**Kick-off memo: two-axis parallel pick robot**

Builders of case packers ask us for a robot that lifts cartons and trays across a conveyor. It moves sideways and vertically only. They buy the mechanics and add motors, cables, controller and guard. We plan 60 a year.

**Work**
- Payload 40 kg including gripper; working width 1000 mm.
- Lift at least 280 mm over the full width. The tool face reaches at least 1000 mm below the mounting face.
- The tool stays level, with the payload's centre 150 mm below and 50 mm beside the tool centre.
- Acceleration 8 m/s² in any working direction; repeatability ±0.5 mm.
- A 100 N push across the plane of motion moves the tool less than 2 mm.

**Fit**
- Hangs on eight M16 screws at x ±180 and ±268, y ±90 mm, with 12 mm dowels at x ±200, y 0. The beams end at x ±300; beyond them, 300 mm above the mounting face is free.
- At most 1700 mm wide, 700 mm deep and 80 kg, without motors.
- Customer's motors: FF130 flange, 24 x 50 mm shaft, 3000 rpm, 9.5 Nm rated, 20 Nm peak, with brake and absolute encoder.
- Gripper: ISO 9409-1-50-4-M6.

**Safety and service**
- If the controller loses its limits, mechanical stops catch the loaded tool at 2 m/s from any position. They also survive one fall through the full lift with the brakes released.
- The arms stay put in transport and while a motor is off. Encoder zero can be found again within 0.1°.
- Dry packing hall, 5 to 40 °C, carton dust, two shifts, no greasing.

We have our own machine shop and assembly floor, and regular suppliers for castings, forgings, sheet metal, welding, plastics, composites, grinding, coatings and standard drive parts.

**Design reasoning**

**What 40 kg does to a shoulder**

The payload weighs 392 N. The hard case is not the middle of the area but its ends, where one forearm stands almost upright and takes nearly everything. With the tool 500 mm out and low, that forearm pulls with 363 N on a lever of 0.459 m, or 167 Nm. The robot's own moving parts bring this to an estimated 210 Nm.

**Link lengths inside a 1700 mm frame**

Two equal links of 670 mm would cover the area, but the elbows would then span about 1900 mm. I take a 465 mm arm and an 880 mm forearm. The elbows span 1496 mm and the shoulder's lever can never exceed 465 mm.

The wrists work from 680 to 1000 mm below the shoulders, a lift of 320 mm. The angle between arm and forearm stays between about 50° and 122°, so the links are never near straight. The arms swing from 25° above level to 84° below.

A common shoulder axis would need nested shafts, with both arms competing for the same bearings. Shoulders 500 mm apart leave each arm a support at both ends and sit under the frame's screws.

**Keeping the tool level without a third motor**

A servo at the wrist would add moving mass and a cable over the elbow. Rods do the job instead. A short rod parallels the arm and a long rod parallels the forearm, joined by a bell crank on the elbow. Each rod has its link's pin distance, 465 or 880 mm.

One such linkage would be enough in principle. At the far top corner, though, its long rod stands only 98 mm off the wrist. A second linkage, turned half round on the other arm, means that one long rod always has at least 155 mm. The price is that the two must be set to agree. Each rod therefore has a right-hand and a left-hand M8 end, and turning it changes its length.

**Gearbox and motor**

Each shoulder has a bought two-stage planetary gearbox, ratio 38.5, rated 350 Nm with 530 Nm peak. The motor's 9.5 Nm becomes 366 Nm before losses, so motor and gearbox reach their continuous limits at about the same load. Lifting at 8 m/s² asks about 210 × 17.8/9.81 = 381 Nm; 1 g in any direction is estimated at 450 Nm. The motor's 20 Nm peak would overload the gearbox, so the drive must be limited to 530/38.5 = 13.8 Nm.

Eleven M8 screws clamp the hub to the output flange. At 40 Nm each gives about 25 kN, and friction holds 11 × 25 kN × 0.15 × 0.0315 m = 1.3 kNm. Dowels only clock the parts.

The gearbox's bearings locate the arm along its axis. At the rear a 6205 bearing floats in a housing that has 0.4 mm of play all round in its plate. The bearing centres the housing before it is screwed down.

**Arms that don't twist**

One central tube would take an off-centre load as twist. Each arm has two carbon tubes, 60 x 54 mm and 266 mm apart, closed by a cross tube at the elbow. A 42 mm steel torque shaft with a 25 mm bore hands half the torque to the rear tube; 265 Nm gives 21 MPa of shear. At 530 Nm each tube bends at about 30 MPa where it leaves its root fitting.

The fittings are 6061 aluminium, turned or milled, and bonded with 0.2 mm of glue gap on diameter. Tubes have 0.5 mm of play at each end, so a bonding jig sets the link length and the saw cut doesn't.

**Forearms and the sideways push**

Each forearm is two 20 x 16 mm carbon rods, 364 mm apart. Unbraced, a rod with both ends guided has a stiffness of 12EI/L³ = 5.7 N/mm, taking 70 GPa. Four of them would let 100 N move the tool 4.4 mm. A 3 mm laser-cut 7075 sheet, a double X held at six places, turns each pair into a truss.

The heads are milled 7075 with sealed bearings, two 6802 in each elbow head and two 6900 in each wrist head. Pins are ground 42CrMo4; the bearings' spacers and bushes are turned stainless steel.

**A housing from plate**

A casting would need a pattern and would still have to be bored. At 60 a year I prefer two 20 mm side plates, two 30 mm cross walls and two 20 mm top pads, all 6061, dowelled and screwed. Each side plate's shoulder seats, wall dowels and zeroing ports are finished in one milling set-up. The tool plate is 15 mm 7075, pocketed to a 5 mm floor.

**Stops, and what they can't stop**

Each arm's stop lever has two horns, which meet elastomer buffers at 30° up and 93° down. Work needs only 25° up, and an upward overrun adds up to 12°. From 33° it would end at 45°, where the front short rod touches the gearbox; from 30° it ends at 42° and leaves the rod about 9 mm. A buffer takes 112 J, or 165 J once. A moving mass of 45 kg at 2 m/s brings ½ × 45 × 2² = 90 J. A drive that keeps pushing with 530 Nm adds at least 530 × 18/95 = 100 J over the 18 mm stroke, and 190 J is too much even for once. Larger buffers are needed, or a switch that cuts the drive before contact without the controller's help. A fall is estimated at 143 J a buffer and 13 kN, which on the 95 mm lever is 1.2 kNm. That supposes an even share; the worse buffer's share in a fall off the middle must still be worked out.

A stop bounds one shoulder alone, and the arms are not free of each other. Counting angles downward, a long rod meets the housing when their sum reaches −7°. At a difference of 100° a wrist head meets a rod end. Tighter stops would cost lift, so the controller must keep the sum at 0° or more and the difference within 95°.

That doesn't help when the controller is what fails, so before release buffered stops must be added that bound the sum and the difference, and be tested with the loaded tool at 2 m/s. They have only 7° and 5° beyond the controller's limits, which may cost a roomier linkage. Some of the 40 mm of lift we have to spare can widen only the 5°, because the zeroing pins hold both arms level, at a sum of 0°.

**Zero without the motors**

The gearbox doesn't lock. A 10 mm pin through the front plate enters a slotted ear on each arm's centring disc and holds the arm level. With 0.02 mm of play in plate and slot, and the pin's tilt in the plate, the ear can move about 0.07 mm; 83.8 mm from the axis that is about 0.05°. The pins stay in for transport and motor changes and come out for work.

**Cables and hoses**

Both motors stand still on the housing, so no motor cable crosses a joint. The housing has an earth point, and spare threads in the walls and tool plate take clips for the gripper's hoses.

**Assembly and service**

The housing goes together first. Each bonded arm slides between the plates, then come its gearbox, rear bearing, zeroing pin and motor adapter. The forearms slide onto the elbow pins and the tool plate is pinned at the wrists. Only then are the braces screwed on, through clearance holes, so that the pins set the rod spacing. The levelling rods come last and are set until the plate is level. A plugged hole in each adapter reaches the motor's clamp screw.

**Check against the brief**

- Payload and acceleration: within the gearbox's peak by estimate; heating over two shifts to be tested.
- Width 1000 mm: met. Lift: met, 320 mm. Depth: met, 1159 mm below the mounting face.
- Level tool with offset load: the geometry keeps it level; accuracy to be tested. Crank bearings see an estimated 1.5 of their 2.3 kN.
- Repeatability: to be tested. Backlash of 3 arcmin is already 0.41 mm at the elbow.
- Sideways push: to be tested with the braces on.
- Size: met, 1496 x 607 mm. Above the mounting face the bell cranks rise 134 mm in work and about 248 mm in the worst overrun, outside the beams.
- Mass: about 70 kg by estimate; to be weighed.
- Frame, motor and gripper interfaces: met. The M16 screws may stand out at most 4 mm below the pads, where the stop levers pass.
- Stops from any position: missed. They catch an arm's overrun only with the drive cut and where the other arm leaves the linkage room and, by estimate, one fall from the middle. Both arms driven up together, or far apart, meet the linkage first.
- Holding: met with the arms level, by the pins; elsewhere the motors' brakes must hold.
- Zero within 0.1°: not shown. About 0.05° from the pin's play and as much again from the gearbox's backlash leave nothing for the holes' tolerances. The pin needs a closer fit, or the arm must be pressed to the same side each time.
- No greasing: met, with sealed bearings, an oil-filled gearbox and maintenance-free rod ends. Life in carton dust, from 5 to 40 °C, is to be tested.

One more weak spot remains. The wrist bearings have only 1.5 times their estimated load at 2 g; their life over two shifts must be calculated, and a larger size fitted if it falls short. The model still lacks the buffered stops that bound the sum and the difference, and the larger buffers or the switch.

design.py (build123d, millimetres) builds the pieces and their assembly, and ends with product, the parts list, where each made piece names the folder of its shop programs. Its other words: bodies: what moves as one, the first standing still; joins: how the copies of a body hold; joints: a tree, each at 0 in the pose drawn; flexible: thin and springy; stops: copies that meet at the end of a range; loops: pins that close a linkage; couples: gears, screws, belts and cables; order: each copy with the way it comes from, and how far; show: about six seconds of the product at work; stands: false if it is held, hung or bolted down; mounted: what a wall, door or bench holds; part_of: the larger machine; carries: the load of its use; yearly: how many are made in a year; spec: the ratings, loads, sizes and flows of such a product; tools: tool points with their payload; unit: two parts of one bought reducer or screw. Part 1 of 2:

FILE: design.py
"""Two-axis parallel pick robot, 1000 mm working width, 40 kg payload, sold as mechanics with two empty motor flanges."""
import math

from build123d import *


# ---- Linkage. Heights count from the shoulder axes; a size ending in _Y counts from the middle plane.
SHOULDER_X = 250
ARM = 465
FOREARM = 880
WRIST_X = 100
ELBOW_X = SHOULDER_X + ARM
DIP = math.degrees(math.acos((ELBOW_X - WRIST_X) / FOREARM))  # of the forearms while the arms are level
WRIST_Z = -FOREARM * math.sin(math.radians(DIP))
LONG_PIN = (-172, 50)  # the long rod's pins, from the elbow and from the wrist
SHORT_PIN = (-82, -176)  # the short rod's pins, from the elbow and from the shoulder
ARM_UP, ARM_DOWN = 30, 93  # an upward overrun adds 12, and at 45 the front short rod meets the gearbox
# A stop bounds one shoulder alone. As on any parallel robot, the controller must also bound the two angles together, in jogging and homing too.
# The working area takes a sum of 12 or more and a difference of 91 at most. At a sum of -7 a long rod meets the housing, and later a brace its arm;
# at a difference of 100 a wrist head meets a long rod's end.
LEAST_SUM, MOST_DIFFERENCE = 0, 95
WIDTH, HIGHEST, LOWEST = 1000, 680, 1000  # the wrists' working area
RATIO = 38.5
PAYLOAD = 40

# ---- Shop standards
PITCH = {5: 0.8, 6: 1, 8: 1.25, 10: 1.5, 12: 1.75, 16: 2}
CLEAR = {5: 5.5, 6: 6.6, 8: 9}
HEAD_D = {5: 8.5, 6: 10, 8: 13}
HEAD_SINK = {5: (9.5, 5.5), 6: (11, 6.5), 8: (14, 8.5)}  # counterbores: diameter, depth
TAP_DEPTH = {5: 14, 6: 14, 8: 17, 10: 15}
TAP_RUN = 2  # pitches of drilled hole under a thread
LEAD = 0.5  # lead-in chamfers
PILOT_PLAY = 0.04
REGISTER_PLAY = 0.06  # on the milled bore that takes the motor's pilot
SEAT_PRESS = 0.02  # N7 seats for outer rings that turn under load; half of it gives M7, and k5 on a shaft
GLUE_GAP = 0.2  # on diameter
TUBE_PLAY = 0.5  # at each end of a bonded tube: the jig sets a link's length, not the saw
DOWEL_D, DOWEL_L = 8, 20
PEG_D, PEG_L = 4, 10  # the wrist brackets' dowels
CLOCK_D, CLOCK_L = 6, 16  # the dowels that clock the parts on a shoulder axis
STEPPED_L, STEPPED_TIP_L, STEPPED_TIP_D = 24, 7, 5.9  # the centring disc's dowel, whose tip has play in the gearbox's output
STEPPED_SEAT = CLOCK_D - SEAT_PRESS  # an undersize reamer, so that the disc keeps its dowel
DOWEL_ROOM = 1
DOWEL_FLOAT = 1  # each way, of a dowel in a slot
DOWEL_DEPTH, PEG_DEPTH, CLOCK_DEPTH = (length / 2 + DOWEL_ROOM for length in (DOWEL_L, PEG_L, CLOCK_L))

# ---- Housing
SIDE_T, SIDE_R, SIDE_TOP, SIDE_NOOK = 20, 88, 110, 10
INNER_Y = 186
OUTER_Y = INNER_Y + SIDE_T
PAD_IN, PAD_OUT, PAD_T = 140, 288, 20
WALL_T, WALL_BOTTOM = 30, 10
WALL_X = PAD_IN + WALL_T / 2
NOTCH_Y, NOTCH_Z, NOTCH_R = 138, 70, 12
WALL_SCREWS_Z, WALL_DOWEL_Z = (20, 50), 35
WALL_PLUGS, WALL_TIE = [(-120, 50), (120, 50)], [(0, 50)]  # M8 and M10, for hose clips
RIM_Y = INNER_Y + SIDE_T / 2
RIM_SCREWS_X, RIM_DOWEL_X = (160, 215, 269), 242
PAD_SLOT_L = DOWEL_D + 2 * DOWEL_FLOAT  # a pad's second dowel stands in a slot, so that the walls alone set the housing's width
WALL_SCREWS_Y = (-124, -62, 0, 62, 124)
CEILING_SCREWS = [(x, y) for x in (180, 268) for y in (-90, 90)]  # M16, to the machine's frame
CEILING_DOWEL, CEILING_DOWEL_D = (200, 0), 12
EYE_X, EYE_Y = 224, 130  # M12, for lifting eyes
EDGE_M6_X, EDGE_M10_X = (40, 120), 80
FACE_M8, FACE_M10 = (239, 80), (76, 77)
# A zeroing pin goes through the front plate into the centring disc and locks the level arm, for transport and while a motor is off.
# The builder fits the motors, takes the encoders' zeros on the pins, and takes the pins out.
ZERO_AT, ZERO_D, ZERO_HEAD_D, ZERO_HEAD_T = (25, 80), 10, 12, 2  # from the shoulder axis
ZERO_L, ZERO_PLAY = 45, 0.02  # its tip stands out behind the disc, where a finger pushes it
ZERO_PULL = ZERO_L + 5
EARTH, EARTH_DEPTH = (134, -2), 13
CLIP_HOLES, CLIP_DEPTH = [(109, 50), (118, 8)], 10
LABEL_AT, LABEL_SIZE = (-105, 26), (60, 46, 0.5)

# ---- Gearbox: flange planetary unit of size 110; its output has the register, bolt circle and pin hole of ISO 9409-1-63, with eleven M8
GEAR_PILOT, GEAR_PILOT_L = 110, 23
GEAR_SEAT = GEAR_PILOT + 0.02  # H7
GEAR_FLANGE_D, GEAR_FLANGE_T, GEAR_PCD, GEAR_SCREWS = 145, 8, 135, 16
GEAR_RING_D, GEAR_RING_TOP, GEAR_BORE = 116, 28, 90
GEAR_NECK_D, GEAR_NECK_TOP = 113, 86
OUT_D, OUT_DROP, OUT_PCD, OUT_PLACES, OUT_PILOT, OUT_THREAD = 80, 29, 63, 12, 40, 16
HUB_D, HUB_TOP, HUB_L, HUB_SHANK, SUN_D = 53, 120, 24, 40, 16
MOTOR_SHAFT, MOTOR_SHAFT_L = 24, 50  # motor face: IEC 60072 flange FF130, pilot 110, four M8
MOTOR_PILOT, MOTOR_PILOT_L, MOTOR_PCD = 110, 4, 130
ADAPTER_W, ADAPTER_T, ADAPTER_CORNER_D, ADAPTER_EDGE, ADAPTER_BORE = 120, 40, 156, 8, 60
ADAPTER_PCD, ADAPTER_CLOCK, ADAPTER_SINK = 104, 30, 14
PLUG_D, PLUG_PITCH, PLUG_L, PLUG_THREAD, PLUG_DROP = 12, 1.5, 12, 15, 18  # the way to the input's clamp screw
PLUG_COLLAR_D, PLUG_COLLAR_T, PLUG_SINK_D = 17, 3, 18  # DIN 908: the collar tightens on the floor of a spot face, and lies flush

# ---- Upper arm
TUBE_D, TUBE_BORE, TUBE_Y = 60, 54, 133
FITTING_W = 66
FITTING_Y = TUBE_Y + FITTING_W / 2
ROOT_R, ROOT_HALF, ROOT_KNEE, ROOT_L, SOCKET_FLOOR = 52, 48, 50, 88, 43
ROOT_SLOPE = math.atan2(ROOT_HALF - FITTING_W / 2, ROOT_L - ROOT_KNEE)
ROOT_CONE = ROOT_KNEE - (ROOT_R - ROOT_HALF) / math.tan(ROOT_SLOPE)
GLUE_HOLES, GLUE_HOLE_D = [(62, -20), (62, 20)], 3
SHAFT_D, SHAFT_BORE, SHAFT_FILLET, SHAFT_FLANGE_D, SHAFT_FLANGE_T = 42, 25, 3, 76, 10
REGISTER_Y = FITTING_Y - FITTING_W + SHAFT_FLANGE_T
LEVER_WEB = 30  # of the stop lever, between the front root fitting and the torque shaft
SHAFT_HALF = REGISTER_Y - LEVER_WEB / 2
ELBOW_R, ELBOW_CROWN = 33, 22
SPIGOT_L, SPIGOT_BORE, SPIGOT_FLOOR = 35, 46, 16
VENT_D, VENT_AT, JIG_HOLE_AT, JIG_HOLE = 3, -27, 22, (4, 6)  # the tubes vent while the epoxy cures; the bonding jig's pin
DISC_T, DISC_PILOT_L, DISC_BORE, EAR_W = OUTER_Y - OUT_DROP - FITTING_Y, 6, 30, 18
NOOK_R = 9  # where an ear or a horn leaves its hub

# ---- Rear bearing, floating
REAR_BEARING = (25, 33.6, 52, 15)  # 6205: bore, inner ring, outside, width
STUB_T, STUB_STEP, STUB_STEP_D, STUB_END = 15, 4, 32, 4
JOURNAL_D = REAR_BEARING[0] + SEAT_PRESS / 2
STUB_GROOVE_D, CLIP_T, CLIP_GROOVE_W = 23.9, 1.2, 1.3  # DIN 471 and DIN 472
CAP_IN, CAP_SEAT = 23, 26
CAP_FLOAT = 0.02  # G7, so that the outer ring can slide
CAP_PLAY, CAP_HOLE = 0.8, 5.8  # the bearing centres its housing before that is screwed down, up to 0.4 off the rear plate's bore

# ---- Stops: each arm's lever has two horns, and each horn squarely meets a buffer on the cross wall
# A buffer takes 112 J, or 165 J once: 45 kg at 2 m/s bring 90 J, and a fall through the whole lift with the brakes released 143 J a buffer.
# That is 13 kN at most, or 1.2 kNm on the arm, within 13 degrees of overrun.
BUFFER_D, BUFFER_L, BUFFER_STROKE, BUFFER_END_D, BUFFER_FOOT, BUFFER_MOUTH, BUFFER_HOLLOW = 43, 38, 18, 30, 5, 16, 26
UP_LEVER, DOWN_LEVER = 80, SHOULDER_X - WALL_X  # from the shoulder axis to the buffers' axes
UP_FACE, DOWN_FACE = PAD_IN + WALL_T + BUFFER_L - SHOULDER_X, WALL_BOTTOM - BUFFER_L  # where their noses stand
LEVER_R, LEVER_T, LEVER_SPIGOT = 43, 29, SHAFT_FLANGE_T + 1
HORN_PAST, HORN_TIP, HORN_ROOT, HORN_EDGE, HORN_HEEL = 18, 9, 38, 4, 20
BUFFER_Y = REGISTER_Y - LEVER_SPIGOT - LEVER_T / 2

# ---- Forearm
ROD_D, ROD_BORE, ROD_Y, ROD_PLUG_L = 20, 16, 182, 35
BAR, HEAD_L, HEAD_SCREWS = 24, 107, (71, 96)
PLUG_VENT_D, PLUG_VENT_L = 4, HEAD_L + ROD_PLUG_L - HEAD_SCREWS[1] - 1
ELBOW_EYE_R, EYE_BLEND = 15, 20
ELBOW_BEARING = (15, 17.9, 24, 5)  # 6802
ELBOW_SEAT = ELBOW_BEARING[2] - SEAT_PRESS
BEARING_GAP, LIP_BORE, SLEEVE_D, SLEEVE_BORE = 12, 21, 17.8, 15.1
SLEEVE_BELT, SLEEVE_LEAD, SPACER_PLAY = 20.4, 0.3, 0.1  # the outer spacer holds the inner one within 0.3 of the axis
STACK = 2 * ELBOW_BEARING[3] + BEARING_GAP
PIN_PLAY, PIN_BORE, PIN_THREAD, PIN_PAST = 0.01, 8.5, 19, 1.5
PIN_FOOT_D, PIN_FOOT_L, PIN_PRESS, PIN_COLLAR_D, PIN_COLLAR_T = 20, 30, 0.04, 26, 3
PIN_D, PIN_SEAT = ELBOW_BEARING[0] - PIN_PLAY, PIN_FOOT_L + 1
PIN_CAP_T, PIN_CAP_RECESS = 4.5, PIN_PAST + 0.5
HEAD_Y = ROD_Y - BAR / 2
WRIST_BEARING = (10, 13.8, 22, 6)  # 6900, 1.27 kN static: 1.5 times its load with 40 kg at 2 g
WRIST_SEAT = WRIST_BEARING[2] - SEAT_PRESS / 2
WRIST_EYE_R, WRIST_NECK, WRIST_BLEND, WRIST_LIP, WRIST_LIP_BORE = 13, 36, 5, 0.8, 19
WRIST_EYE_W = 2 * (WRIST_BEARING[3] + WRIST_LIP)
BUSH_D, BUSH_L, BUSH_FLANGE_D, BUSH_FLANGE_T = WRIST_BEARING[0] + SEAT_PRESS / 2, 5, 13.6, 1.5
WRIST_STACK = 2 * (WRIST_BEARING[3] + BUSH_FLANGE_T)
BRACE_T, BRACE_STRIP, BRACE_PITCH, BRACE_SPREAD, BRACE_HUB_R, BRACE_FORK_R, BRACE_TAB = 3, 22, 176, 8, 80, 70, 11
CLAMP_L, CLAMP_IN, CLAMP_WALL, CLAMP_PITCH, CLAMP_SCREW, CLAMP_EDGE = 38, 25, 3, 25, 17, 2
CLAMP_MOUTH, CLAMP_MOUTH_DEEP = 1.5, 3
CLAMP_BORE, CLAMP_SLIT = ROD_D + PILOT_PLAY, 0.5  # the jaws shut solid under the screws, which limits the rod's squeeze to 0.4 % (80 MPa)

# ---- Levelling linkage
CRANK_Y, CRANK_T = 209, 35
CRANK_BOSSES = [(0, 0, 17.5), (*LONG_PIN, 16.5), (*SHORT_PIN, 12)]
CRANK_WINDOWS = [[(-179, 59, 6.5), (-70, -12, 16), (0, 6, 9)],
                 [(-174, 46, 6.5), (-86, -189, 6.5), (-75, -19, 10)],
                 [(-67, -21, 6.5), (-79, -185, 6.5), (-2, -22, 6.5), (-19, -9, 6.5)]]
CRANK_BEARING = (15, 19.2, 28, 7)  # 6902
CRANK_SEAT, CRANK_STACK = CRANK_BEARING[2] - SEAT_PRESS, 2 * CRANK_BEARING[3] + BEARING_GAP
CRANK_LIP_BORE = 24
CRANK_CLIP, CRANK_GROOVE_D = 3, 29.4  # DIN 472
STUD_D, STUD_PRESS, STUD_COLLAR_D, STUD_COLLAR_T, BALL_SEAT_D = 19, 0.04, 28, 10, 11
BRACKET_T = 32
BRACKET_PIN = (SHOULDER_X + SHORT_PIN[0], SHORT_PIN[1])
BRACKET_CORNERS = [(-74, -46, 17), (-68, -98, 22), (174, -197, 14), (241, -78, 5), (198, -60, 60), (178, -24, 8)]
BRACKET_WINDOWS = [[(-26, -51, 10), (-36, -93, 14), (26, -120, 18), (141, -35, 10)],
                   [(39, -129, 10), (163, -183, 18), (163, -52, 8), (142, -48, 12)],
                   [(172, -96, 6.5), (174, -171, 8), (220, -96, 6.5)]]
BRACKET_SLOT, BRACKET_SLOT_W = [(-57, -54), (-53, -76)], 17
BRACKET_SCREWS = [(166, -38), (176, -68)]
BRACKET_DOWELS = [(180, -51), (-41, -62)]  # the one nearer to the rod's pin in a hole, the other in a slot
BALL_D, BALL_W, END_D, END_W, END_L, END_SHANK, END_FOOT_D, END_THREAD = 15.9, 12, 24, 9, 36, 12.5, 16, 16  # ISO 12240-4, series K, M8
NUT_T, INSERT_STUD, INSERT_COLLAR_T, INSERT_RELIEF = 4, 19, 2, (6.2, 2)
INSERT_HOLLOW, INSERT_VENT_D = (10, 30), 2.5
INSERT_AT = END_L + NUT_T + 2
END_FLATS, END_FLAT_L = 13, 9
HANDS = ("", " LH")  # a rod has a right-hand and a left-hand end, so that turning it sets its length
SHORT_Y = 259  # the short rod passes 5 clear of the crank
SPACER_D, PIVOT_THREAD, STUD_THREAD = 18, 24, 20

# ---- Tool plate and wrist brackets
TOOL_T, TOOL_FLOOR, TOOL_X, TOOL_Y, TOOL_END, WAIST_X, WAIST_Y = 15, 5, 110, 200, 166, 71, 102
TOOL_RIB, POCKET_R = 6, 4.5
TOOL_BORE, TOOL_PCD, TOOL_BOSS_R, TOOL_DOWEL_D = 31.5, 50, 31, 6  # tool face: ISO 9409-1-50-4-M6
TOOL_M8, TOOL_M6_Y = 60, 56
TOOL_POCKETS = [[(3, 64, 4.5), (54, 64, 4.5), (3, 138, 4.5)],
                [(3, 148, 4.5), (57, 70, 4.5), (66, 70, 4.5), (66, 104, 30), (102, 163, 4.5), (3, 163, 4.5)]]
WRIST_UP, LOBE_R, SLOT_DEEP, SLOT_PLAY, SLOT_LEAD = 14, 10, 14.5, 1, 1
CHEEK_Y, CHEEK_W = 168, 32
# A fork's pin is seated in both cheeks. Its head slides in the inner one, and a screw from outside draws it up, clamping the eye's stack to the outer one.
FORK_PIN_D, FORK_HEAD_D, FORK_HEAD_OUT, FORK_PIN_END, FORK_SEAT_END, FORK_THREAD = 8, 13, 3, 26, 26.5, 11  # lengths from the inner face
FORK_SINK = (10, 3)
TOOL_Z = WRIST_Z - WRIST_UP - TOOL_T
HEIGHT = -TOOL_Z  # of the shoulders over the tool face, which is z = 0
TOWER = (WRIST_X + LONG_PIN[0], WRIST_UP + LONG_PIN[1])
LONG_Y = ROD_Y + 1
TALL_TOE, LOW_TOE, TOE_H, TALL_NOOK = -12, 73, 8, 6.5
TALL_WINDOW, TALL_WINDOW_SIZE = (-57, 29), (19, 28, 7)
TOE_SCREW = (-19, 188)  # its hole runs out through the slope
TALL_SCREWS, TALL_PEGS = [(-88, 194), (-58, 185), TOE_SCREW], [(-104, 195), (-40, 185)]  # the second dowel stands in a slot
LOW_SCREWS, LOW_PEGS = [(88, 194), (81, 177)], [(104, 195), (78, 186)]  # the second dowel stands in a slot, and squares the wrist's pin
WRIST_FORK, TOWER_FORK = (ROD_Y - CHEEK_Y, WRIST_STACK), (LONG_Y - CHEEK_Y, BALL_W)  # the middle and the width of what each fork takes
SPARE_HOLES = [(22, 185), (40, 185), (58, 185)]  # M6, for hose clips
WRIST_THREAD = 8.5

DOWN = (Align.CENTER, Align.CENTER, Align.MAX)
UP = (Align.CENTER, Align.CENTER, Align.MIN)


def ring(diameter, count, start=0, centre=(0, 0)):
    """The points of a bolt circle."""
    turns = [math.radians(start + 360 * k / count) for k in range(count)]
    return [(centre[0] + diameter / 2 * math.cos(a), centre[1] + diameter / 2 * math.sin(a)) for a in turns]


def both(*points):
    """Points, and their mirror images in x."""
    return [(side * x, y) for x, y in points for side in (1, -1)]


def ends(points):
    """Points given from the tool plate's front end, and the same turned half round."""
    return [(side * x, -side * y) for side in (1, -1) for x, y in points]


def level(points, z):
    return [(x, y, z) for x, y in points]


def rounded(corners):
    """An outline through corners (x, y, radius)."""
    with BuildSketch() as outline:
        with BuildLine():
            Polyline(*[c[:2] for c in corners], close=True)
        make_face()
        for x, y, radius in corners:
            if radius:
                fillet(outline.vertices().sort_by_distance((x, y, 0))[0], radius)
    return outline.sketch


def tangent(a, b):
    """Where a taut band leaves circle a and meets circle b, going anticlockwise."""
    way = math.atan2(b[1] - a[1], b[0] - a[0]) - math.acos((a[2] - b[2]) / math.dist(a[:2], b[:2]))
    return [(x + r * math.cos(way), y + r * math.sin(way)) for x, y, r in (a, b)]


def banded(circles):
    """The outline of a band round circles (x, y, radius), listed anticlockwise; radius 0 is a corner."""
    runs = [tangent(a, b) for a, b in zip(circles, circles[1:] + circles[:1])]
    with BuildSketch() as outline:
        with BuildLine():
            for k, (_, _, radius) in enumerate(circles):
                Line(*runs[k])
                if radius:
                    RadiusArc(runs[k - 1][1], runs[k][0], -radius)
        make_face()
    return outline.sketch


def turned(*corners):
    """A lathe section about z through corners (diameter, z), or (diameter, z, chamfer)."""
    with BuildSketch() as section:
        with BuildLine():
            Polyline(*[(c[0] / 2, c[1]) for c in corners], close=True)
        make_face()
        for c in corners:
            if len(c) == 3:
                chamfer(section.vertices().sort_by_distance((c[0] / 2, c[1], 0))[0], c[2])
    return Plane.XZ * section.sketch


def hole(points, out, diameter, depth, lead=0):
    """Holes from a face that looks along out, with a lead-in."""
    with Locations(*[Plane(origin=p, z_dir=out).location for p in points]):
        Cylinder(diameter / 2, depth, align=DOWN, mode=Mode.SUBTRACT)
        if lead:
            Cone(diameter / 2, diameter / 2 + lead, lead, align=DOWN, mode=Mode.SUBTRACT)


def core(size, pitch=None):
    """The tap drill."""
    return round(size - (pitch or PITCH[size]) + 0.01, 1)


def tapped(points, out, size, depth=None, pitch=None):
    """Blind threads, with the drilled hole under them."""
    depth, pitch = depth or TAP_DEPTH[size], pitch or PITCH[size]
    hole(points, out, size, depth)
    hole(points, out, core(size, pitch), depth + TAP_RUN * pitch)


def sunk(points, out, size, through, sink=None):
    """Counterbored holes for socket screws."""
    hole(points, out, CLEAR[size], through)
    hole(points, out, HEAD_SINK[size][0], sink or HEAD_SINK[size][1])


def dowel_slot(first, second, diameter):
    """The slot for the second of two dowels. It points at the first, so their distance may scatter while the slot's flanks clock the piece"""
    middle = Vector(*second)
    with BuildSketch() as slot:
        SlotCenterPoint(middle, middle + (Vector(*first) - middle).normalized() * DOWEL_FLOAT, diameter)
    return slot.sketch


X, Y, Z = Vector(1, 0, 0), Vector(0, 1, 0), Vector(0, 0, 1)
GEAR_HOLES = ring(GEAR_PCD, GEAR_SCREWS)
SIDE_GEAR_HOLES = [p for side in (1, -1) for p in ring(GEAR_PCD, GEAR_SCREWS, centre=(side * SHOULDER_X, 0))]
SIDE_WALL_SCREWS = both(*[(WALL_X, z) for z in WALL_SCREWS_Z])
SIDE_PORTS = both((SHOULDER_X + ZERO_AT[0], ZERO_AT[1]))
UP_BUFFERS = [(y, UP_LEVER, WALL_T) for y in (-BUFFER_Y, BUFFER_Y)]  # a wall is tapped at both ends, so that it serves either arm
DOWN_BUFFERS = [(y, WALL_BOTTOM, WALL_T / 2) for y in (-BUFFER_Y, BUFFER_Y)]
PAD_SCREWS = [(x, y) for x in RIM_SCREWS_X for y in (-RIM_Y, RIM_Y)] + [(WALL_X, y) for y in WALL_SCREWS_Y]
PAD_DOWELS = [(RIM_DOWEL_X, -RIM_Y), (RIM_DOWEL_X, RIM_Y)]
PAD_EYES = [(EYE_X, -EYE_Y), (EYE_X, EYE_Y)]
OUT_DOWEL, *OUT_HOLES = ring(OUT_PCD, OUT_PLACES, 180)
EAR_HOLES = [(ZERO_AT[0], side * ZERO_AT[1]) for side in (1, -1)]
ADAPTER_HOLES = ring(ADAPTER_PCD, 4, ADAPTER_CLOCK)
MOTOR_HOLES = ring(MOTOR_PCD, 4, 45)
PLUG_AT = (ADAPTER_W / 2, -PLUG_DROP, ADAPTER_T / 2)
PLUG_SEAT = (ADAPTER_W / 2 - PLUG_COLLAR_T, *PLUG_AT[1:])
KEY_HOLE = core(PLUG_D, PLUG_PITCH)
CLAMP_HOLES = both((CLAMP_PITCH / 2, -CLAMP_SCREW))
BRACE_END_HOLES = [p for s in HEAD_SCREWS for y in (ROD_Y, -ROD_Y) for p in both((FOREARM / 2 - s, y))]
BRACE_MID_HOLES = [(x, side * (ROD_Y + y)) for side in (1, -1) for x, y in CLAMP_HOLES]
TOOL_M8_HOLES = both((TOOL_M8, TOOL_M8), (TOOL_M8, -TOOL_M8))
TOOL_M6_HOLES = ring(TOOL_PCD, 4, 45) + ends([(0, TOOL_M6_Y)] + SPARE_HOLES)
TOOL_DOWEL = (0, TOOL_PCD / 2)


def on_edge(xs):
    """Points on the side plate's top edge, to both sides of its middle."""
    return [(side * x, SIDE_TOP, SIDE_T / 2) for x in xs for side in (1, -1)]


def under(points):
    """Points of the tool plate on a wrist bracket's foot."""
    return [(x, 0, y - CHEEK_Y) for x, y in points]


# ================================================================ Housing
def make_side_plate():
    with BuildPart() as plate:
        with BuildSketch() as outline:
            SlotCenterToCenter(2 * SHOULDER_X, 2 * SIDE_R)
            Rectangle(2 * PAD_OUT, SIDE_TOP, align=(Align.CENTER, Align.MIN))
            fillet([v for v in outline.vertices() if abs(abs(v.X) - PAD_OUT) < 0.01 and v.Y < SIDE_TOP - 1], SIDE_NOOK)
        extrude(amount=SIDE_T)
        hole(level(both((SHOULDER_X, 0)), SIDE_T), Z, GEAR_SEAT, SIDE_T, LEAD)
        tapped(level(SIDE_GEAR_HOLES, SIDE_T), Z, 5)
        sunk(level(SIDE_WALL_SCREWS, SIDE_T), Z, 8, SIDE_T)
        hole(level(SIDE_PORTS, SIDE_T), Z, ZERO_D, SIDE_T, LEAD)
        hole(level(both(FACE_M10), SIDE_T), Z, 10, SIDE_T)
        hole(level(both(FACE_M8) + BRACKET_SLOT + BRACKET_SCREWS, SIDE_T), Z, 8, SIDE_T)
        hole(level(BRACKET_DOWELS, SIDE_T), Z, DOWEL_D, DOWEL_DEPTH)
        hole(level(both((WALL_X, WALL_DOWEL_Z)), 0), -Z, DOWEL_D, DOWEL_DEPTH)
        tapped(level([EARTH], 0), -Z, 8, EARTH_DEPTH)
        tapped(level(CLIP_HOLES, 0), -Z, 5, CLIP_DEPTH)
        tapped(on_edge(RIM_SCREWS_X), Y, 8)
        tapped(on_edge(EDGE_M6_X), Y, 6)
        tapped(on_edge([EDGE_M10_X]), Y, 10)
        hole(on_edge([RIM_DOWEL_X]), Y, DOWEL_D, DOWEL_DEPTH)
    return plate.part


def make_cross_wall():
    half = [(INNER_Y, WALL_BOTTOM, 0), (INNER_Y, NOTCH_Z, 0), (NOTCH_Y, NOTCH_Z, NOTCH_R), (NOTCH_Y, SIDE_TOP, 0)]
    with BuildPart() as wall:
        extrude(rounded(half + [(-x, y, r) for x, y, r in half[::-1]]), WALL_T, dir=Z)
        hole(level(WALL_PLUGS, WALL_T), Z, 8, WALL_T)
        hole(level(WALL_TIE, WALL_T), Z, 10, WALL_T)
        tapped([(y, SIDE_TOP, WALL_T / 2) for y in WALL_SCREWS_Y], Y, 8)
        tapped(UP_BUFFERS, Z, 8)
        tapped(DOWN_BUFFERS, -Y, 8)
        for side in (1, -1):
            tapped([(side * INNER_Y, z, WALL_T / 2) for z in WALL_SCREWS_Z], side * X, 8)
            hole([(side * INNER_Y, WALL_DOWEL_Z, WALL_T / 2)], side * X, DOWEL_D, DOWEL_DEPTH)
    return wall.part


def make_top_pad():
    with BuildPart() as pad:
        with Locations(((PAD_IN + PAD_OUT) / 2, 0)):
            Box(PAD_OUT - PAD_IN, 2 * OUTER_Y, PAD_T, align=UP)
        sunk(level(PAD_SCREWS, PAD_T), Z, 8, PAD_T)
        hole(level(CEILING_SCREWS, PAD_T), Z, 16, PAD_T)
        hole(level(PAD_EYES, PAD_T), Z, 12, PAD_T)
        hole(level([CEILING_DOWEL], PAD_T), Z, CEILING_DOWEL_D, PAD_T)
        hole(level(PAD_DOWELS[:1], 0), -Z, DOWEL_D, DOWEL_DEPTH)
        with BuildSketch():
            with Locations(PAD_DOWELS[1]):
                SlotOverall(PAD_SLOT_L, DOWEL_D, rotation=90)
        extrude(amount=DOWEL_DEPTH, mode=Mode.SUBTRACT)
    return pad.part


def make_rating_plate():
    with BuildPart() as label:
        with BuildSketch():
            RectangleRounded(*LABEL_SIZE[:2], 1)
        extrude(amount=LABEL_SIZE[2])
    return label.part


# ================================================================ Shoulders
def make_motor_adapter():
    with BuildPart() as adapter:
        with BuildSketch() as outline:
            Rectangle(ADAPTER_W, ADAPTER_W)
            Circle(ADAPTER_CORNER_D / 2, mode=Mode.INTERSECT)
            fillet(outline.vertices(), ADAPTER_EDGE)
        extrude(amount=ADAPTER_T)
        hole([(0, 0, 0)], -Z, ADAPTER_BORE, ADAPTER_T, LEAD)
        hole([(0, 0, ADAPTER_T)], Z, MOTOR_PILOT + REGISTER_PLAY, MOTOR_PILOT_L, LEAD)
        tapped(level(MOTOR_HOLES, ADAPTER_T), Z, 8)
        sunk(level(ADAPTER_HOLES, ADAPTER_T), Z, 6, ADAPTER_T, ADAPTER_SINK)
        hole([PLUG_AT], X, PLUG_SINK_D, PLUG_COLLAR_T)
        hole([PLUG_SEAT], X, PLUG_D, PLUG_THREAD)
        hole([PLUG_AT], X, KEY_HOLE, ADAPTER_W / 2)
    return adapter.part


def on_circle(outline, radius):
    """The corners in which ears or horns leave a hub."""
    return [v for v in outline.vertices() if abs(math.hypot(v.X, v.Y) - radius) < 0.01 and abs(v.Y) > 0.01]


def make_centring_disc():
    """Centres the arm on the gearbox's output flange. It has a zeroing ear each way, so it is right with either face forward"""
    pilot = OUT_PILOT - PILOT_PLAY
    with BuildPart() as disc:
        with BuildSketch() as outline:
            Circle(OUT_D / 2)
            for ear in EAR_HOLES:
                SlotCenterPoint(Vector(*ear) / 2, ear, EAR_W)
            fillet(on_circle(outline, OUT_D / 2), NOOK_R)
        extrude(amount=DISC_T)
        revolve(turned((0, -DISC_PILOT_L), (pilot, -DISC_PILOT_L, LEAD), (pilot, DISC_T + DISC_PILOT_L, LEAD), (0, DISC_T + DISC_PILOT_L)), Axis.Z)
        hole([(0, 0, DISC_T + DISC_PILOT_L)], Z, DISC_BORE, DISC_T + 2 * DISC_PILOT_L)
        hole(level(OUT_HOLES, DISC_T), Z, PIN_BORE, DISC_T)
        hole(level([OUT_DOWEL], DISC_T), Z, STEPPED_SEAT, DISC_T)
        # The zeroing pin stands in a slot that points at the axis, so that it goes in wherever the registers' play leaves the disc
        for ear in EAR_HOLES:
            extrude(dowel_slot((0, 0), ear, ZERO_D), DISC_T, dir=Z, mode=Mode.SUBTRACT)
            chamfer(disc.edges(Select.LAST).filter_by(Plane.XY), LEAD)
    return disc.part


def horns():
    """Each horn as it stands on its buffer, turned back to the level arm."""
    top, far = UP_LEVER + HORN_PAST, -DOWN_LEVER - HORN_PAST
    up = rounded([(UP_FACE + HORN_ROOT, 0, 0), (UP_FACE + HORN_TIP, top, HORN_EDGE), (UP_FACE, top, HORN_EDGE), (UP_FACE, 0, 0)])
    down = rounded([(HORN_HEEL, DOWN_FACE, 0), (far, DOWN_FACE, HORN_EDGE), (far, DOWN_FACE - HORN_TIP, HORN_EDGE), (0, DOWN_FACE - HORN_ROOT, HORN_HEEL)])
    return [Rot(0, 0, -ARM_UP) * up, Rot(0, 0, ARM_DOWN) * down]


def make_right_stop_lever():
    """Clamped between the front root fitting and the torque shaft by the hub's screws"""
    spigot, back = SHAFT_FLANGE_D - PILOT_PLAY, -LEVER_SPIGOT - LEVER_T
    with BuildPart() as lever:
        with BuildSketch(Plane.XY.offset(back)) as outline:
            Circle(LEVER_R)
            add(horns())
            fillet(on_circle(outline, LEVER_R), NOOK_R)
        extrude(amount=LEVER_T)
        revolve(turned((0, -LEVER_SPIGOT), (spigot, -LEVER_SPIGOT), (spigot, 0, LEAD), (0, 0)), Axis.Z)
        hole([(0, 0, back)], -Z, SHAFT_FLANGE_D, -back - LEVER_WEB, LEAD)
        hole([(0, 0, 0)], Z, OUT_PILOT, LEVER_WEB)
        hole(level(OUT_HOLES, 0), Z, PIN_BORE, LEVER_WEB)
        hole(level([OUT_DOWEL], 0), Z, CLOCK_D, LEVER_WEB)
    return lever.part


def make_left_stop_lever():
    with BuildPart() as lever:
        add(make_right_stop_lever())
        mirror(about=Plane.XZ, mode=Mode.REPLACE)
    return lever.part


def make_zeroing_pin():
    shank = ZERO_D - ZERO_PLAY
    with BuildPart() as made:
        revolve(turned((0, -ZERO_L), (shank, -ZERO_L, 2 * LEAD), (shank, 0), (ZERO_HEAD_D, 0), (ZERO_HEAD_D, ZERO_HEAD_T, LEAD), (0, ZERO_HEAD_T)), Axis.Z)
    return made.part


def make_stub_shaft():
    """Carries the arm's rear end"""
    pilot, journal, seat = OUT_PILOT - PILOT_PLAY, JOURNAL_D, STUB_T + STUB_STEP
    groove = seat + REAR_BEARING[3]
    end = groove + CLIP_GROOVE_W + STUB_END
    with BuildPart() as stub:
        revolve(turned((0, -DISC_PILOT_L), (pilot, -DISC_PILOT_L, LEAD), (pilot, 0), (OUT_D, 0, LEAD), (OUT_D, STUB_T, LEAD), (STUB_STEP_D, STUB_T),
                       (STUB_STEP_D, seat), (journal, seat), (journal, groove), (STUB_GROOVE_D, groove), (STUB_GROOVE_D, groove + CLIP_GROOVE_W),
                       (journal, groove + CLIP_GROOVE_W), (journal, end, 1), (0, end)), Axis.Z)
        hole(level(OUT_HOLES, STUB_T), Z, 8, STUB_T)
        hole(level([OUT_DOWEL], 0), -Z, CLOCK_D, CLOCK_DEPTH)
    return stub.part


def make_bearing_housing():
    """Takes the gearbox's place in the rear plate"""
    pilot, seat, floor = GEAR_PILOT - CAP_PLAY, REAR_BEARING[2] + CAP_FLOAT, CAP_SEAT - CAP_IN
    with BuildPart() as housing:
        revolve(turned((0, floor), (seat, floor), (seat, -CAP_IN, 1), (pilot, -CAP_IN, 1), (pilot, 0),
                       (GEAR_FLANGE_D, 0, LEAD), (GEAR_FLANGE_D, GEAR_FLANGE_T, LEAD), (0, GEAR_FLANGE_T)), Axis.Z)
        hole(level(GEAR_HOLES[::2], GEAR_FLANGE_T), Z, CAP_HOLE, GEAR_FLANGE_T)
    return housing.part


# ================================================================ Upper arms
def root_cone():
    """The root fitting's turned shape, with the socket for the carbon tube."""
    with BuildPart() as cone:
        with BuildSketch():
            Polygon((-ROOT_R, 0), (ROOT_L, 0), (ROOT_L, FITTING_W / 2), (ROOT_CONE, ROOT_R), (-ROOT_R, ROOT_R), align=None)
        revolve(axis=Axis.X)
        hole([(ROOT_L, 0, 0)], X, TUBE_D + GLUE_GAP, ROOT_L - SOCKET_FLOOR, LEAD)
    return cone.part


def d_shape(radius, length):
    """A half round with straight flanks toward +x."""
    with BuildSketch() as outline:
        Circle(radius)
        Rectangle(length, 2 * radius, align=(Align.MIN, Align.CENTER))
    return outline.sketch


def make_root_fitting():
    half = FITTING_W / 2
    with BuildPart() as root:
        add(root_cone())
        extrude(d_shape(ROOT_HALF, 2 * ROOT_L), half, both=True, mode=Mode.INTERSECT)
        hole([(0, 0, half)], Z, OUT_PILOT, FITTING_W, LEAD)
        hole([(0, 0, -half)], -Z, SHAFT_FLANGE_D, SHAFT_FLANGE_T, LEAD)
        hole(level(OUT_HOLES, half), Z, PIN_BORE, FITTING_W)
        hole(level([OUT_DOWEL], half), Z, CLOCK_D, FITTING_W)
        hole(level(GLUE_HOLES, -half), -Z, GLUE_HOLE_D, half / 2)
    return root.part


def make_torque_shaft():
    """Shares the gearbox's torque between the arm's two tubes. Only its front flange has a dowel: the bonded arm clocks the rear root fitting."""
    flange, neck = SHAFT_FLANGE_D - PILOT_PLAY, SHAFT_HALF - SHAFT_FLANGE_T
    half = [(SHAFT_BORE, SHAFT_HALF), (flange, SHAFT_HALF, LEAD), (flange, neck), (SHAFT_D, neck)]
    with BuildPart() as shaft:
        revolve(turned(*half, *[(c[0], -c[1], *c[2:]) for c in half[::-1]]), Axis.Z)
        fillet([e for e in shaft.edges().filter_by(GeomType.CIRCLE) if abs(e.radius - SHAFT_D / 2) < 0.01], SHAFT_FILLET)
        for side in (1, -1):
            hole(level(OUT_HOLES, side * SHAFT_HALF), side * Z, PIN_BORE, SHAFT_FLANGE_T)
        hole(level([OUT_DOWEL], -SHAFT_HALF), -Z, CLOCK_D, SHAFT_FLANGE_T)
    return shaft.part


def elbow_crown():
    half = FITTING_W / 2
    return Plane.YZ * rounded([(-ELBOW_R, -ELBOW_R, 0), (ELBOW_R, -ELBOW_R, 0), (ELBOW_R, half, ELBOW_CROWN), (-ELBOW_R, half, ELBOW_CROWN)])


def make_elbow_fitting():
    half, spigot = FITTING_W / 2, TUBE_BORE - GLUE_GAP
    with BuildPart() as elbow:
        extrude(Rot(0, 0, 180) * d_shape(ELBOW_R, ELBOW_R), ELBOW_R, both=True)
        extrude(elbow_crown(), ELBOW_R, both=True, mode=Mode.INTERSECT)
        for way in (-X, -Z):
            with Locations(Plane(origin=way * ELBOW_R, z_dir=way).location):
                Cylinder(spigot / 2, SPIGOT_L, align=UP)
            tip = elbow.faces().sort_by(Axis((0, 0, 0), way))[-1]
            chamfer(tip.edges(), 2 * LEAD)
            hole([way * (ELBOW_R + SPIGOT_L)], way, SPIGOT_BORE, ELBOW_R + SPIGOT_L - SPIGOT_FLOOR)
        hole([(0, 0, half)], Z, PIN_FOOT_D, PIN_SEAT, LEAD)
        for side in (1, -1):
            hole([(VENT_AT, side * ELBOW_R, 0)], side * Y, VENT_D, ELBOW_R / 2)
        hole([(JIG_HOLE_AT, 0, half)], Z, *JIG_HOLE)
    return elbow.part


def pin(top):
    """A solid axle, pressed into the elbow fitting up to its collar; top is where its stack of inner rings ends"""
    foot, shoulder, end = PIN_FOOT_D + PIN_PRESS, HEAD_Y - FITTING_Y, top + PIN_PAST - FITTING_Y
    with BuildPart() as made:
        revolve(turned((0, -PIN_FOOT_L), (foot, -PIN_FOOT_L, 2 * LEAD), (foot, 0), (PIN_COLLAR_D, 0), (PIN_COLLAR_D, PIN_COLLAR_T), (SLEEVE_D, PIN_COLLAR_T),
                       (SLEEVE_D, shoulder), (PIN_D, shoulder), (PIN_D, end, 2 * LEAD), (0, end)), Axis.Z)
        tapped([(0, 0, end)], Z, 8, PIN_THREAD)
    return made.part


def sleeve(outside, bore, length):
    with BuildPart() as made:
        with BuildSketch():
            Circle(outside / 2)
            Circle(bore / 2, mode=Mode.SUBTRACT)
        extrude(amount=length)
    return made.part


ELBOW_PIN_TOP = HEAD_Y + STACK
CRANK_PIN_TOP = CRANK_Y + CRANK_CLIP + CRANK_STACK


def make_elbow_pin():
    return pin(ELBOW_PIN_TOP)


def make_crank_pin():
    return pin(CRANK_PIN_TOP)


def make_pin_cap():
    """Centres on a pin's end, and clamps the inner rings against its shoulder."""
    with BuildPart() as cap:
        revolve(turned((SLEEVE_BORE, 0), (SLEEVE_D, 0), (SLEEVE_D, PIN_CAP_T, LEAD), (PIN_BORE, PIN_CAP_T), (PIN_BORE, PIN_CAP_RECESS), (SLEEVE_BORE, PIN_CAP_RECESS)), Axis.Z)
    return cap.part


def make_bearing_spacer():
    """Faced to the length of its outer spacer within 0.02, so that neither the press nor the pin's screw loads the balls"""
    bevel = (SLEEVE_BELT - SLEEVE_D) / 2
    with BuildPart() as spacer:
        revolve(turned((SLEEVE_BORE, 0, SLEEVE_LEAD), (SLEEVE_BELT, 0, bevel), (SLEEVE_BELT, BEARING_GAP, bevel), (SLEEVE_BORE, BEARING_GAP, SLEEVE_LEAD)), Axis.Z)
    return spacer.part


def outer_spacer(bearing):
    """The shoulder on which a pair's second outer ring stops"""
    outside = bearing[2] - SPACER_PLAY
    with BuildPart() as spacer:
        revolve(turned((LIP_BORE, 0), (outside, 0, SLEEVE_LEAD), (outside, BEARING_GAP, SLEEVE_LEAD), (LIP_BORE, BEARING_GAP)), Axis.Z)
    return spacer.part


def make_elbow_outer_spacer():
    return outer_spacer(ELBOW_BEARING)


def make_crank_outer_spacer():
    return outer_spacer(CRANK_BEARING)


def make_crank_spacer():
    return sleeve(SLEEVE_D, SLEEVE_BORE, CRANK_Y + CRANK_CLIP - ELBOW_PIN_TOP)


# ================================================================ Forearms
def rod_plug(head):
    """A head's plug, bonded into the carbon rod, with its vent into the nearer of the two threads for the brace"""
    with Locations(Plane.YZ.offset(HEAD_L).location):
        Cylinder((ROD_BORE - GLUE_GAP) / 2, ROD_PLUG_L, align=UP)
    chamfer(head.faces().sort_by(Axis.X)[-1].edges(), LEAD)
    hole([(s, BAR / 2, 0) for s in HEAD_SCREWS], Y, 6, BAR)
    hole([(HEAD_L + ROD_PLUG_L, 0, 0)], X, PLUG_VENT_D, PLUG_VENT_L)


def head_outline(eye):
    with BuildSketch() as outline:
        Circle(eye)
        Rectangle(HEAD_L, BAR, align=(Align.MIN, Align.CENTER))
        fillet([v for v in outline.vertices() if 0 < v.X < eye], EYE_BLEND)
    return outline.sketch


def make_elbow_head():
    with BuildPart() as head:
        extrude(head_outline(ELBOW_EYE_R), BAR / 2, both=True)
        rod_plug(head)
        hole([(0, 0, -BAR / 2)], -Z, ELBOW_SEAT, STACK, LEAD)
        hole([(0, 0, BAR / 2)], Z, LIP_BORE, BAR)
    return head.part


def make_wrist_head():
    with BuildPart() as head:
        extrude(head_outline(WRIST_EYE_R), BAR / 2, both=True)
        for side in (1, -1):
            cheek = rounded([(-BAR, side * WRIST_EYE_W / 2, 0), (WRIST_NECK, side * WRIST_EYE_W / 2, WRIST_BLEND), (WRIST_NECK, side * BAR, 0), (-BAR, side * BAR, 0)])
            extrude(Plane.XZ * cheek, BAR, both=True, mode=Mode.SUBTRACT)
        rod_plug(head)
        hole([(0, 0, -WRIST_EYE_W / 2)], -Z, WRIST_SEAT, WRIST_EYE_W - WRIST_LIP, LEAD)
        hole([(0, 0, WRIST_EYE_W / 2)], Z, WRIST_LIP_BORE, WRIST_EYE_W)
    return head.part


def make_wrist_bush():
    """Pressed into a wrist bearing's inner ring, where it stays while the fork is put on"""
    with BuildPart() as bush:
        revolve(turned((FORK_PIN_D, -BUSH_L), (BUSH_D, -BUSH_L, SLEEVE_LEAD), (BUSH_D, 0), (BUSH_FLANGE_D, 0), (BUSH_FLANGE_D, BUSH_FLANGE_T, LEAD),
                       (FORK_PIN_D, BUSH_FLANGE_T, SLEEVE_LEAD)), Axis.Z)
    return bush.part


def clamp_outline():
    out = ROD_D / 2 + CLAMP_WALL
    return Plane.YZ * rounded([(-CLAMP_IN, -out, CLAMP_EDGE), (out, -out, CLAMP_EDGE), (out, BAR / 2, CLAMP_EDGE), (-CLAMP_IN, BAR / 2, CLAMP_EDGE)])


def make_brace_clamp():
    with BuildPart() as clamp:
        extrude(clamp_outline(), CLAMP_L / 2, both=True)
        hole([(CLAMP_L / 2, 0, 0)], X, CLAMP_BORE, CLAMP_L, LEAD)
        Box(CLAMP_L, CLAMP_IN, CLAMP_SLIT, align=(Align.CENTER, Align.MAX, Align.CENTER), mode=Mode.SUBTRACT)
        with Locations((0, -CLAMP_IN, 0)):
            Box(CLAMP_L, 2 * CLAMP_MOUTH_DEEP, CLAMP_MOUTH, mode=Mode.SUBTRACT)
        hole(level(CLAMP_HOLES, BAR / 2), Z, CLEAR[6], BAR / 2)
        hole(level(CLAMP_HOLES, 0), Z, 6, ROD_D / 2 + CLAMP_WALL)
    return clamp.part


def make_brace():
    """Two crosses in one sheet, which keep the forearm square."""
    fork, out, inner = BRACE_STRIP / math.sqrt(2), ROD_Y + BAR / 2 - 2, ROD_Y - BAR / 2
    tip, heel, tab = FOREARM / 2 - HEAD_SCREWS[0] + BRACE_TAB, FOREARM / 2 - HEAD_L, CLAMP_L / 2
    quarter = [(tab, out, 3), (tab, BRACE_PITCH + fork - tab, 30), (BRACE_PITCH, fork, BRACE_HUB_R), (heel, heel - BRACE_PITCH - BRACE_SPREAD + fork, 20), (heel, out, 3),
               (tip, out, 3), (tip, inner + BRACE_SPREAD / 2, 10)]
    half = quarter + [(BRACE_PITCH + fork, 0, BRACE_HUB_R)] + [(x, -y, r) for x, y, r in quarter[::-1]]
    reach = BRACE_PITCH - fork
    with BuildPart() as brace:
        extrude(rounded(half + [(-x, -y, r) for x, y, r in half]), BRACE_T, dir=Z)
        extrude(rounded([(reach, 0, BRACE_HUB_R), (0, reach, BRACE_FORK_R), (-reach, 0, BRACE_HUB_R), (0, -reach, BRACE_FORK_R)]), BRACE_T, dir=Z, mode=Mode.SUBTRACT)
        hole(level(BRACE_END_HOLES + BRACE_MID_HOLES, BRACE_T), Z, CLEAR[6], BRACE_T)
    return brace.part


# ================================================================ Levelling linkage
def make_level_bracket():
    with BuildPart() as bracket:
        extrude(rounded(BRACKET_CORNERS), BRACKET_T, dir=Z)
        for window in BRACKET_WINDOWS:
            extrude(rounded(window), BRACKET_T, dir=Z, mode=Mode.SUBTRACT)
        a, b = (Vector(*p) for p in BRACKET_SLOT)
        with BuildSketch(Plane.XY.offset(BRACKET_T)):
            SlotCenterPoint((a + b) / 2, a, BRACKET_SLOT_W)
        extrude(amount=-HEAD_SINK[8][1], mode=Mode.SUBTRACT)
        hole(level(BRACKET_SLOT, BRACKET_T), Z, CLEAR[8], BRACKET_T)
        sunk(level(BRACKET_SCREWS, BRACKET_T), Z, 8, BRACKET_T)
        tapped(level([BRACKET_PIN], BRACKET_T), Z, 8, PIVOT_THREAD)
        hole(level(BRACKET_DOWELS[:1], 0), -Z, DOWEL_D, DOWEL_DEPTH)
        extrude(dowel_slot(*BRACKET_DOWELS, DOWEL_D), DOWEL_DEPTH, dir=Z, mode=Mode.SUBTRACT)
    return bracket.part


def make_bell_crank():
    with BuildPart() as crank:
        extrude(banded(CRANK_BOSSES), CRANK_T, dir=Z)
        for window in CRANK_WINDOWS:
            extrude(rounded(window), CRANK_T, dir=Z, mode=Mode.SUBTRACT)
        hole([(0, 0, 0)], -Z, CRANK_SEAT, CRANK_CLIP + CRANK_STACK, LEAD)
        hole([(0, 0, CRANK_CLIP)], Z, CRANK_GROOVE_D, CLIP_GROOVE_W)
        hole([(0, 0, CRANK_T)], Z, CRANK_LIP_BORE, CRANK_T)
        hole(level([LONG_PIN], 0), -Z, STUD_D, CRANK_T, LEAD)
        hole(level([SHORT_PIN], CRANK_T), Z, core(8), CRANK_T)
        hole(level([SHORT_PIN], CRANK_T), Z, 8, PIVOT_THREAD)
    return crank.part


def make_crank_stud():
    """Pressed into the crank; it holds the long rod's end in the forearm's plane."""
    reach, shank = CRANK_Y - LONG_Y - BALL_W / 2, STUD_D + STUD_PRESS
    with BuildPart() as stud:
        revolve(turned((0, -reach), (BALL_SEAT_D, -reach), (BALL_SEAT_D, 2 - reach), (STUD_COLLAR_D, -STUD_COLLAR_T), (STUD_COLLAR_D, 0), (shank, 0),
                       (shank, CRANK_T, LEAD), (0, CRANK_T)), Axis.Z)
        tapped([(0, 0, -reach)], -Z, 8, STUD_THREAD)
    return stud.part


def ball_spacer(length):
    with BuildPart() as spacer:
        revolve(turned((PIN_BORE, 0), (SPACER_D, 0), (SPACER_D, length - 4), (BALL_SEAT_D, length - 0.5), (BALL_SEAT_D, length), (PIN_BORE, length)), Axis.Z)
    return spacer.part


def make_short_spacer():
    return ball_spacer(SHORT_Y - BALL_W / 2 - CRANK_Y - CRANK_T)


def make_long_spacer():
    return ball_spacer(SHORT_Y - BALL_W / 2 - OUTER_Y - BRACKET_T)

def make_rod_insert():
    """Bonded into a levelling rod, which vents through it; its stud is threaded right-hand or left-hand"""
    plug, (root, relief) = ROD_BORE - GLUE_GAP, INSERT_RELIEF
    with BuildPart() as insert:
        revolve(turned((0, -INSERT_STUD), (8, -INSERT_STUD, 0.8), (8, -relief), (root, -relief), (root, 0), (ROD_D, 0), (ROD_D, INSERT_COLLAR_T), (plug, INSERT_COLLAR_T),
                       (plug, INSERT_COLLAR_T + ROD_PLUG_L, LEAD), (0, INSERT_COLLAR_T + ROD_PLUG_L)), Axis.Z)
        hole([(0, 0, INSERT_COLLAR_T + ROD_PLUG_L)], Z, *INSERT_HOLLOW)
        hole([(0, 0, -INSERT_STUD)], -Z, INSERT_VENT_D, INSERT_STUD + ROD_PLUG_L)
    return insert.part


# ================================================================ Tool plate
def make_tool_plate():
    side = [(TOOL_X, -TOOL_Y, 2), (TOOL_X, -TOOL_END, 15), (WAIST_X, -WAIST_Y, 35), (WAIST_X, WAIST_Y, 35), (TOOL_X, TOOL_END, 15), (TOOL_X, TOOL_Y, 2)]
    with BuildPart() as plate:
        extrude(rounded(side + [(-x, -y, r) for x, y, r in side]), TOOL_T, dir=Z)
        with BuildSketch(Plane.XY.offset(TOOL_FLOOR)) as pockets:
            with Locations((TOOL_RIB / 2, 0)):
                Rectangle(WAIST_X - 5 - TOOL_RIB / 2, 2 * (TOOL_M6_Y - TOOL_RIB), align=(Align.MIN, Align.CENTER))
            Circle(TOOL_BOSS_R, mode=Mode.SUBTRACT)
            fillet(pockets.vertices(), POCKET_R + 2)
            for pocket in TOOL_POCKETS:
                add([rounded(pocket), rounded([(x, -y, r) for x, y, r in pocket[::-1]])])
            mirror(about=Plane.YZ)
        extrude(amount=TOOL_T, dir=Z, mode=Mode.SUBTRACT)
        hole([(0, 0, 0)], -Z, TOOL_BORE, TOOL_T, LEAD)
        hole(level([TOOL_DOWEL], TOOL_T), Z, TOOL_DOWEL_D, TOOL_T)
        hole(level(TOOL_M8_HOLES, TOOL_T), Z, 8, TOOL_T)
        hole(level(TOOL_M6_HOLES, TOOL_T), Z, 6, TOOL_T)
        sunk(level(ends(TALL_SCREWS + LOW_SCREWS), 0), -Z, 5, TOOL_T)
        hole(level(ends(TALL_PEGS + LOW_PEGS), TOOL_T), Z, PEG_D, PEG_DEPTH)
    return plate.part


def slot_of(fork):
    """The middle and the width of a fork's slot, whose play is on the inner side."""
    middle, stack = fork
    return middle - SLOT_PLAY / 2, stack + SLOT_PLAY


def clevis(x, y, out, fork):
    """A slot, open toward out and with a lead-in at the lobe's crown, and the two seats of the pin at x, y."""
    middle, width = slot_of(fork)
    with Locations(Plane(origin=Vector(x, y, middle) - out * SLOT_DEEP, x_dir=Z, z_dir=out).location):
        Box(width, 4 * TOOL_X, 2 * BAR, align=UP, mode=Mode.SUBTRACT)
    with Locations(Plane(origin=(x, y + LOBE_R - SLOT_LEAD, middle), z_dir=Y).location):
        Cone(width / 2 - 2 * SLOT_LEAD, width / 2 + 2 * SLOT_LEAD, 4 * SLOT_LEAD, mode=Mode.SUBTRACT)
    hole([(x, y, 0)], -Z, FORK_HEAD_D, middle, LEAD)
    hole([(x, y, 0)], -Z, FORK_PIN_D, FORK_SEAT_END)
    hole([(x, y, CHEEK_W)], Z, CLEAR[5], CHEEK_W - middle)
    hole([(x, y, CHEEK_W)], Z, *FORK_SINK)


def fork_pin(fork):
    middle, stack = fork
    head, shank, shoulder = FORK_HEAD_D - 2 * PIN_PLAY, FORK_PIN_D - PIN_PLAY, middle - stack / 2
    with BuildPart() as made:
        revolve(turned((0, -FORK_HEAD_OUT), (head, -FORK_HEAD_OUT, LEAD), (head, shoulder, SLEEVE_LEAD), (shank, shoulder), (shank, FORK_PIN_END, LEAD), (0, FORK_PIN_END)), Axis.Z)
        tapped([(0, 0, FORK_PIN_END)], Z, 5, FORK_THREAD)
    return made.part


def make_wrist_pin():
    return fork_pin(WRIST_FORK)


def make_tower_pin():
    return fork_pin(TOWER_FORK)


def make_tall_bracket():
    with BuildPart() as bracket:
        extrude(banded([(TOWER[0] - LOBE_R, 0, 0), (TALL_TOE, 0, 0), (TALL_TOE, TOE_H, 0), (*TOWER, LOBE_R)]), CHEEK_W, dir=Z)
        extrude(rounded([(-TOOL_X, 0, 0), (TOWER[0], 0, 0), (TOWER[0], WRIST_UP + LOBE_R, 0), (-TOOL_X, WRIST_UP + LOBE_R, LOBE_R)]), CHEEK_W, dir=Z)
        fillet(bracket.edges().filter_by(Axis.Z).sort_by_distance((TOWER[0] - LOBE_R, WRIST_UP + LOBE_R, CHEEK_W / 2))[0], TALL_NOOK)
        with BuildSketch():
            with Locations(TALL_WINDOW):
                RectangleRounded(*TALL_WINDOW_SIZE)
        extrude(amount=CHEEK_W, mode=Mode.SUBTRACT)
        clevis(-WRIST_X, WRIST_UP, -X, WRIST_FORK)
        clevis(*TOWER, Y, TOWER_FORK)
        tapped(under(TALL_SCREWS), -Y, 5, WRIST_THREAD)
        hole(under([TOE_SCREW]), -Y, core(5), WRIST_UP + LOBE_R)
        hole(under(TALL_PEGS[:1]), -Y, PEG_D, PEG_DEPTH)
        extrude(Plane.XZ * dowel_slot(*[(x, z) for x, _, z in under(TALL_PEGS)], PEG_D), PEG_DEPTH, dir=Y, mode=Mode.SUBTRACT)
    return bracket.part


def make_low_bracket():
    with BuildPart() as bracket:
        extrude(banded([(LOW_TOE, 0, 0), (TOOL_X, 0, 0), (WRIST_X, WRIST_UP, LOBE_R), (LOW_TOE, TOE_H, 0)]), CHEEK_W, dir=Z)
        clevis(WRIST_X, WRIST_UP, X, WRIST_FORK)
        tapped(under(LOW_SCREWS), -Y, 5, WRIST_THREAD)
        hole(under(LOW_PEGS[:1]), -Y, PEG_D, PEG_DEPTH)
        extrude(Plane.XZ * dowel_slot(*[(x, z) for x, _, z in under(LOW_PEGS)], PEG_D), PEG_DEPTH, dir=Y, mode=Mode.SUBTRACT)
    return bracket.part


# ================================================================ Bought parts
def socket(top, across, depth):
    with Locations((0, 0, top)):
        for turn in (0, 60, 120):
            Box(across, across / math.sqrt(3), depth, rotation=(0, 0, turn), align=DOWN, mode=Mode.SUBTRACT)


def make_screw(size, length):
    with BuildPart() as screw:
        revolve(turned((0, -length), (size, -length, 0.6), (size, 0), (HEAD_D[size], 0), (HEAD_D[size], size, size / 12), (0, size)), Axis.Z)
        socket(size, {5: 4, 6: 5, 8: 6}[size], 0.55 * size)
    return screw.part


def make_button_screw(size, length):
    rim, high, key, deep = {5: (4.75, 2.75, 3, 1.6), 8: (7, 4.4, 5, 2.6)}[size]
    crown, shank = key / math.sqrt(3) + 0.1, size / 2
    with BuildPart() as screw:
        with BuildSketch(Plane.XZ):
            with BuildLine():
                Polyline((crown, high), (0, high), (0, -length), (shank - 0.6, -length), (shank, 0.6 - length), (shank, 0), (rim, 0), (rim, high / 6))
                RadiusArc((rim, high / 6), (crown, high), -rim)
            make_face()
        revolve(axis=Axis.Z)
        socket(high, key, deep)
    return screw.part


def make_buffer():
    """A hollow barrel, screwed down through its foot"""
    end, mouth = BUFFER_END_D / 2, BUFFER_MOUTH / 2
    with BuildPart() as buffer:
        with BuildSketch(Plane.XZ):
            with BuildLine():
                Polyline((mouth, BUFFER_FOOT), (PIN_BORE / 2, BUFFER_FOOT), (PIN_BORE / 2, 0), (end, 0))
                ThreePointArc((end, 0), (BUFFER_D / 2, BUFFER_L / 2), (end, BUFFER_L))
                Line((end, BUFFER_L), (mouth, BUFFER_L))
                ThreePointArc((mouth, BUFFER_L), (BUFFER_HOLLOW / 2, (BUFFER_L + BUFFER_FOOT) / 2), (mouth, BUFFER_FOOT))
            make_face()
        revolve(axis=Axis.Z)
    return buffer.part


def make_plug(size, length):
    with BuildPart() as plug:
        revolve(turned((0, -length), (size, -length, 0.6), (size, 0), (0, 0)), Axis.Z)
        socket(0, size / 2, 0.4 * length)
    return plug.part


def make_screw_plug():
    with BuildPart() as plug:
        revolve(turned((0, -PLUG_L), (PLUG_D, -PLUG_L, 0.6), (PLUG_D, 0), (PLUG_COLLAR_D, 0), (PLUG_COLLAR_D, PLUG_COLLAR_T), (0, PLUG_COLLAR_T)), Axis.Z)
        socket(PLUG_COLLAR_T, 6, 7)
    return plug.part


def make_dowel(size, length):
    with BuildPart() as dowel:
        revolve(turned((0, 0), (size, 0, size / 10), (size, length, size / 10), (0, length)), Axis.Z)
    return dowel.part


def make_stepped_dowel():
    """Its shank clocks the centring disc to the arm. Its tip lines the gearbox's threads up with the hub's holes, and leaves the centring to the register"""
    neck = STEPPED_L - STEPPED_TIP_L
    with BuildPart() as dowel:
        revolve(turned((0, 0), (CLOCK_D, 0, LEAD), (CLOCK_D, neck), (STEPPED_TIP_D, neck), (STEPPED_TIP_D, STEPPED_L, LEAD), (0, STEPPED_L)), Axis.Z)
    return dowel.part


def make_nut():
    with BuildPart() as nut:
        with BuildSketch():
            RegularPolygon(13 / 2, 6, major_radius=False)
            Circle(4, mode=Mode.SUBTRACT)
        extrude(amount=NUT_T)
    return nut.part


def make_circlip(outside, bore):
    """An open ring without its eyes"""
    with BuildPart() as clip:
        add(sleeve(outside, bore, CLIP_T))
        Box(outside, 3, CLIP_T, align=(Align.MIN, Align.CENTER, Align.MIN), mode=Mode.SUBTRACT)
    return clip.part


def make_inner_ring(size):
    """The bearings are sealed; balls and seals are drawn as part of the outer ring"""
    bore, outside, _, width = size
    with BuildPart() as inner:
        revolve(turned((bore, 0, 0.3), (outside, 0), (outside, width), (bore, width, 0.3)), Axis.Z)
    return inner.part
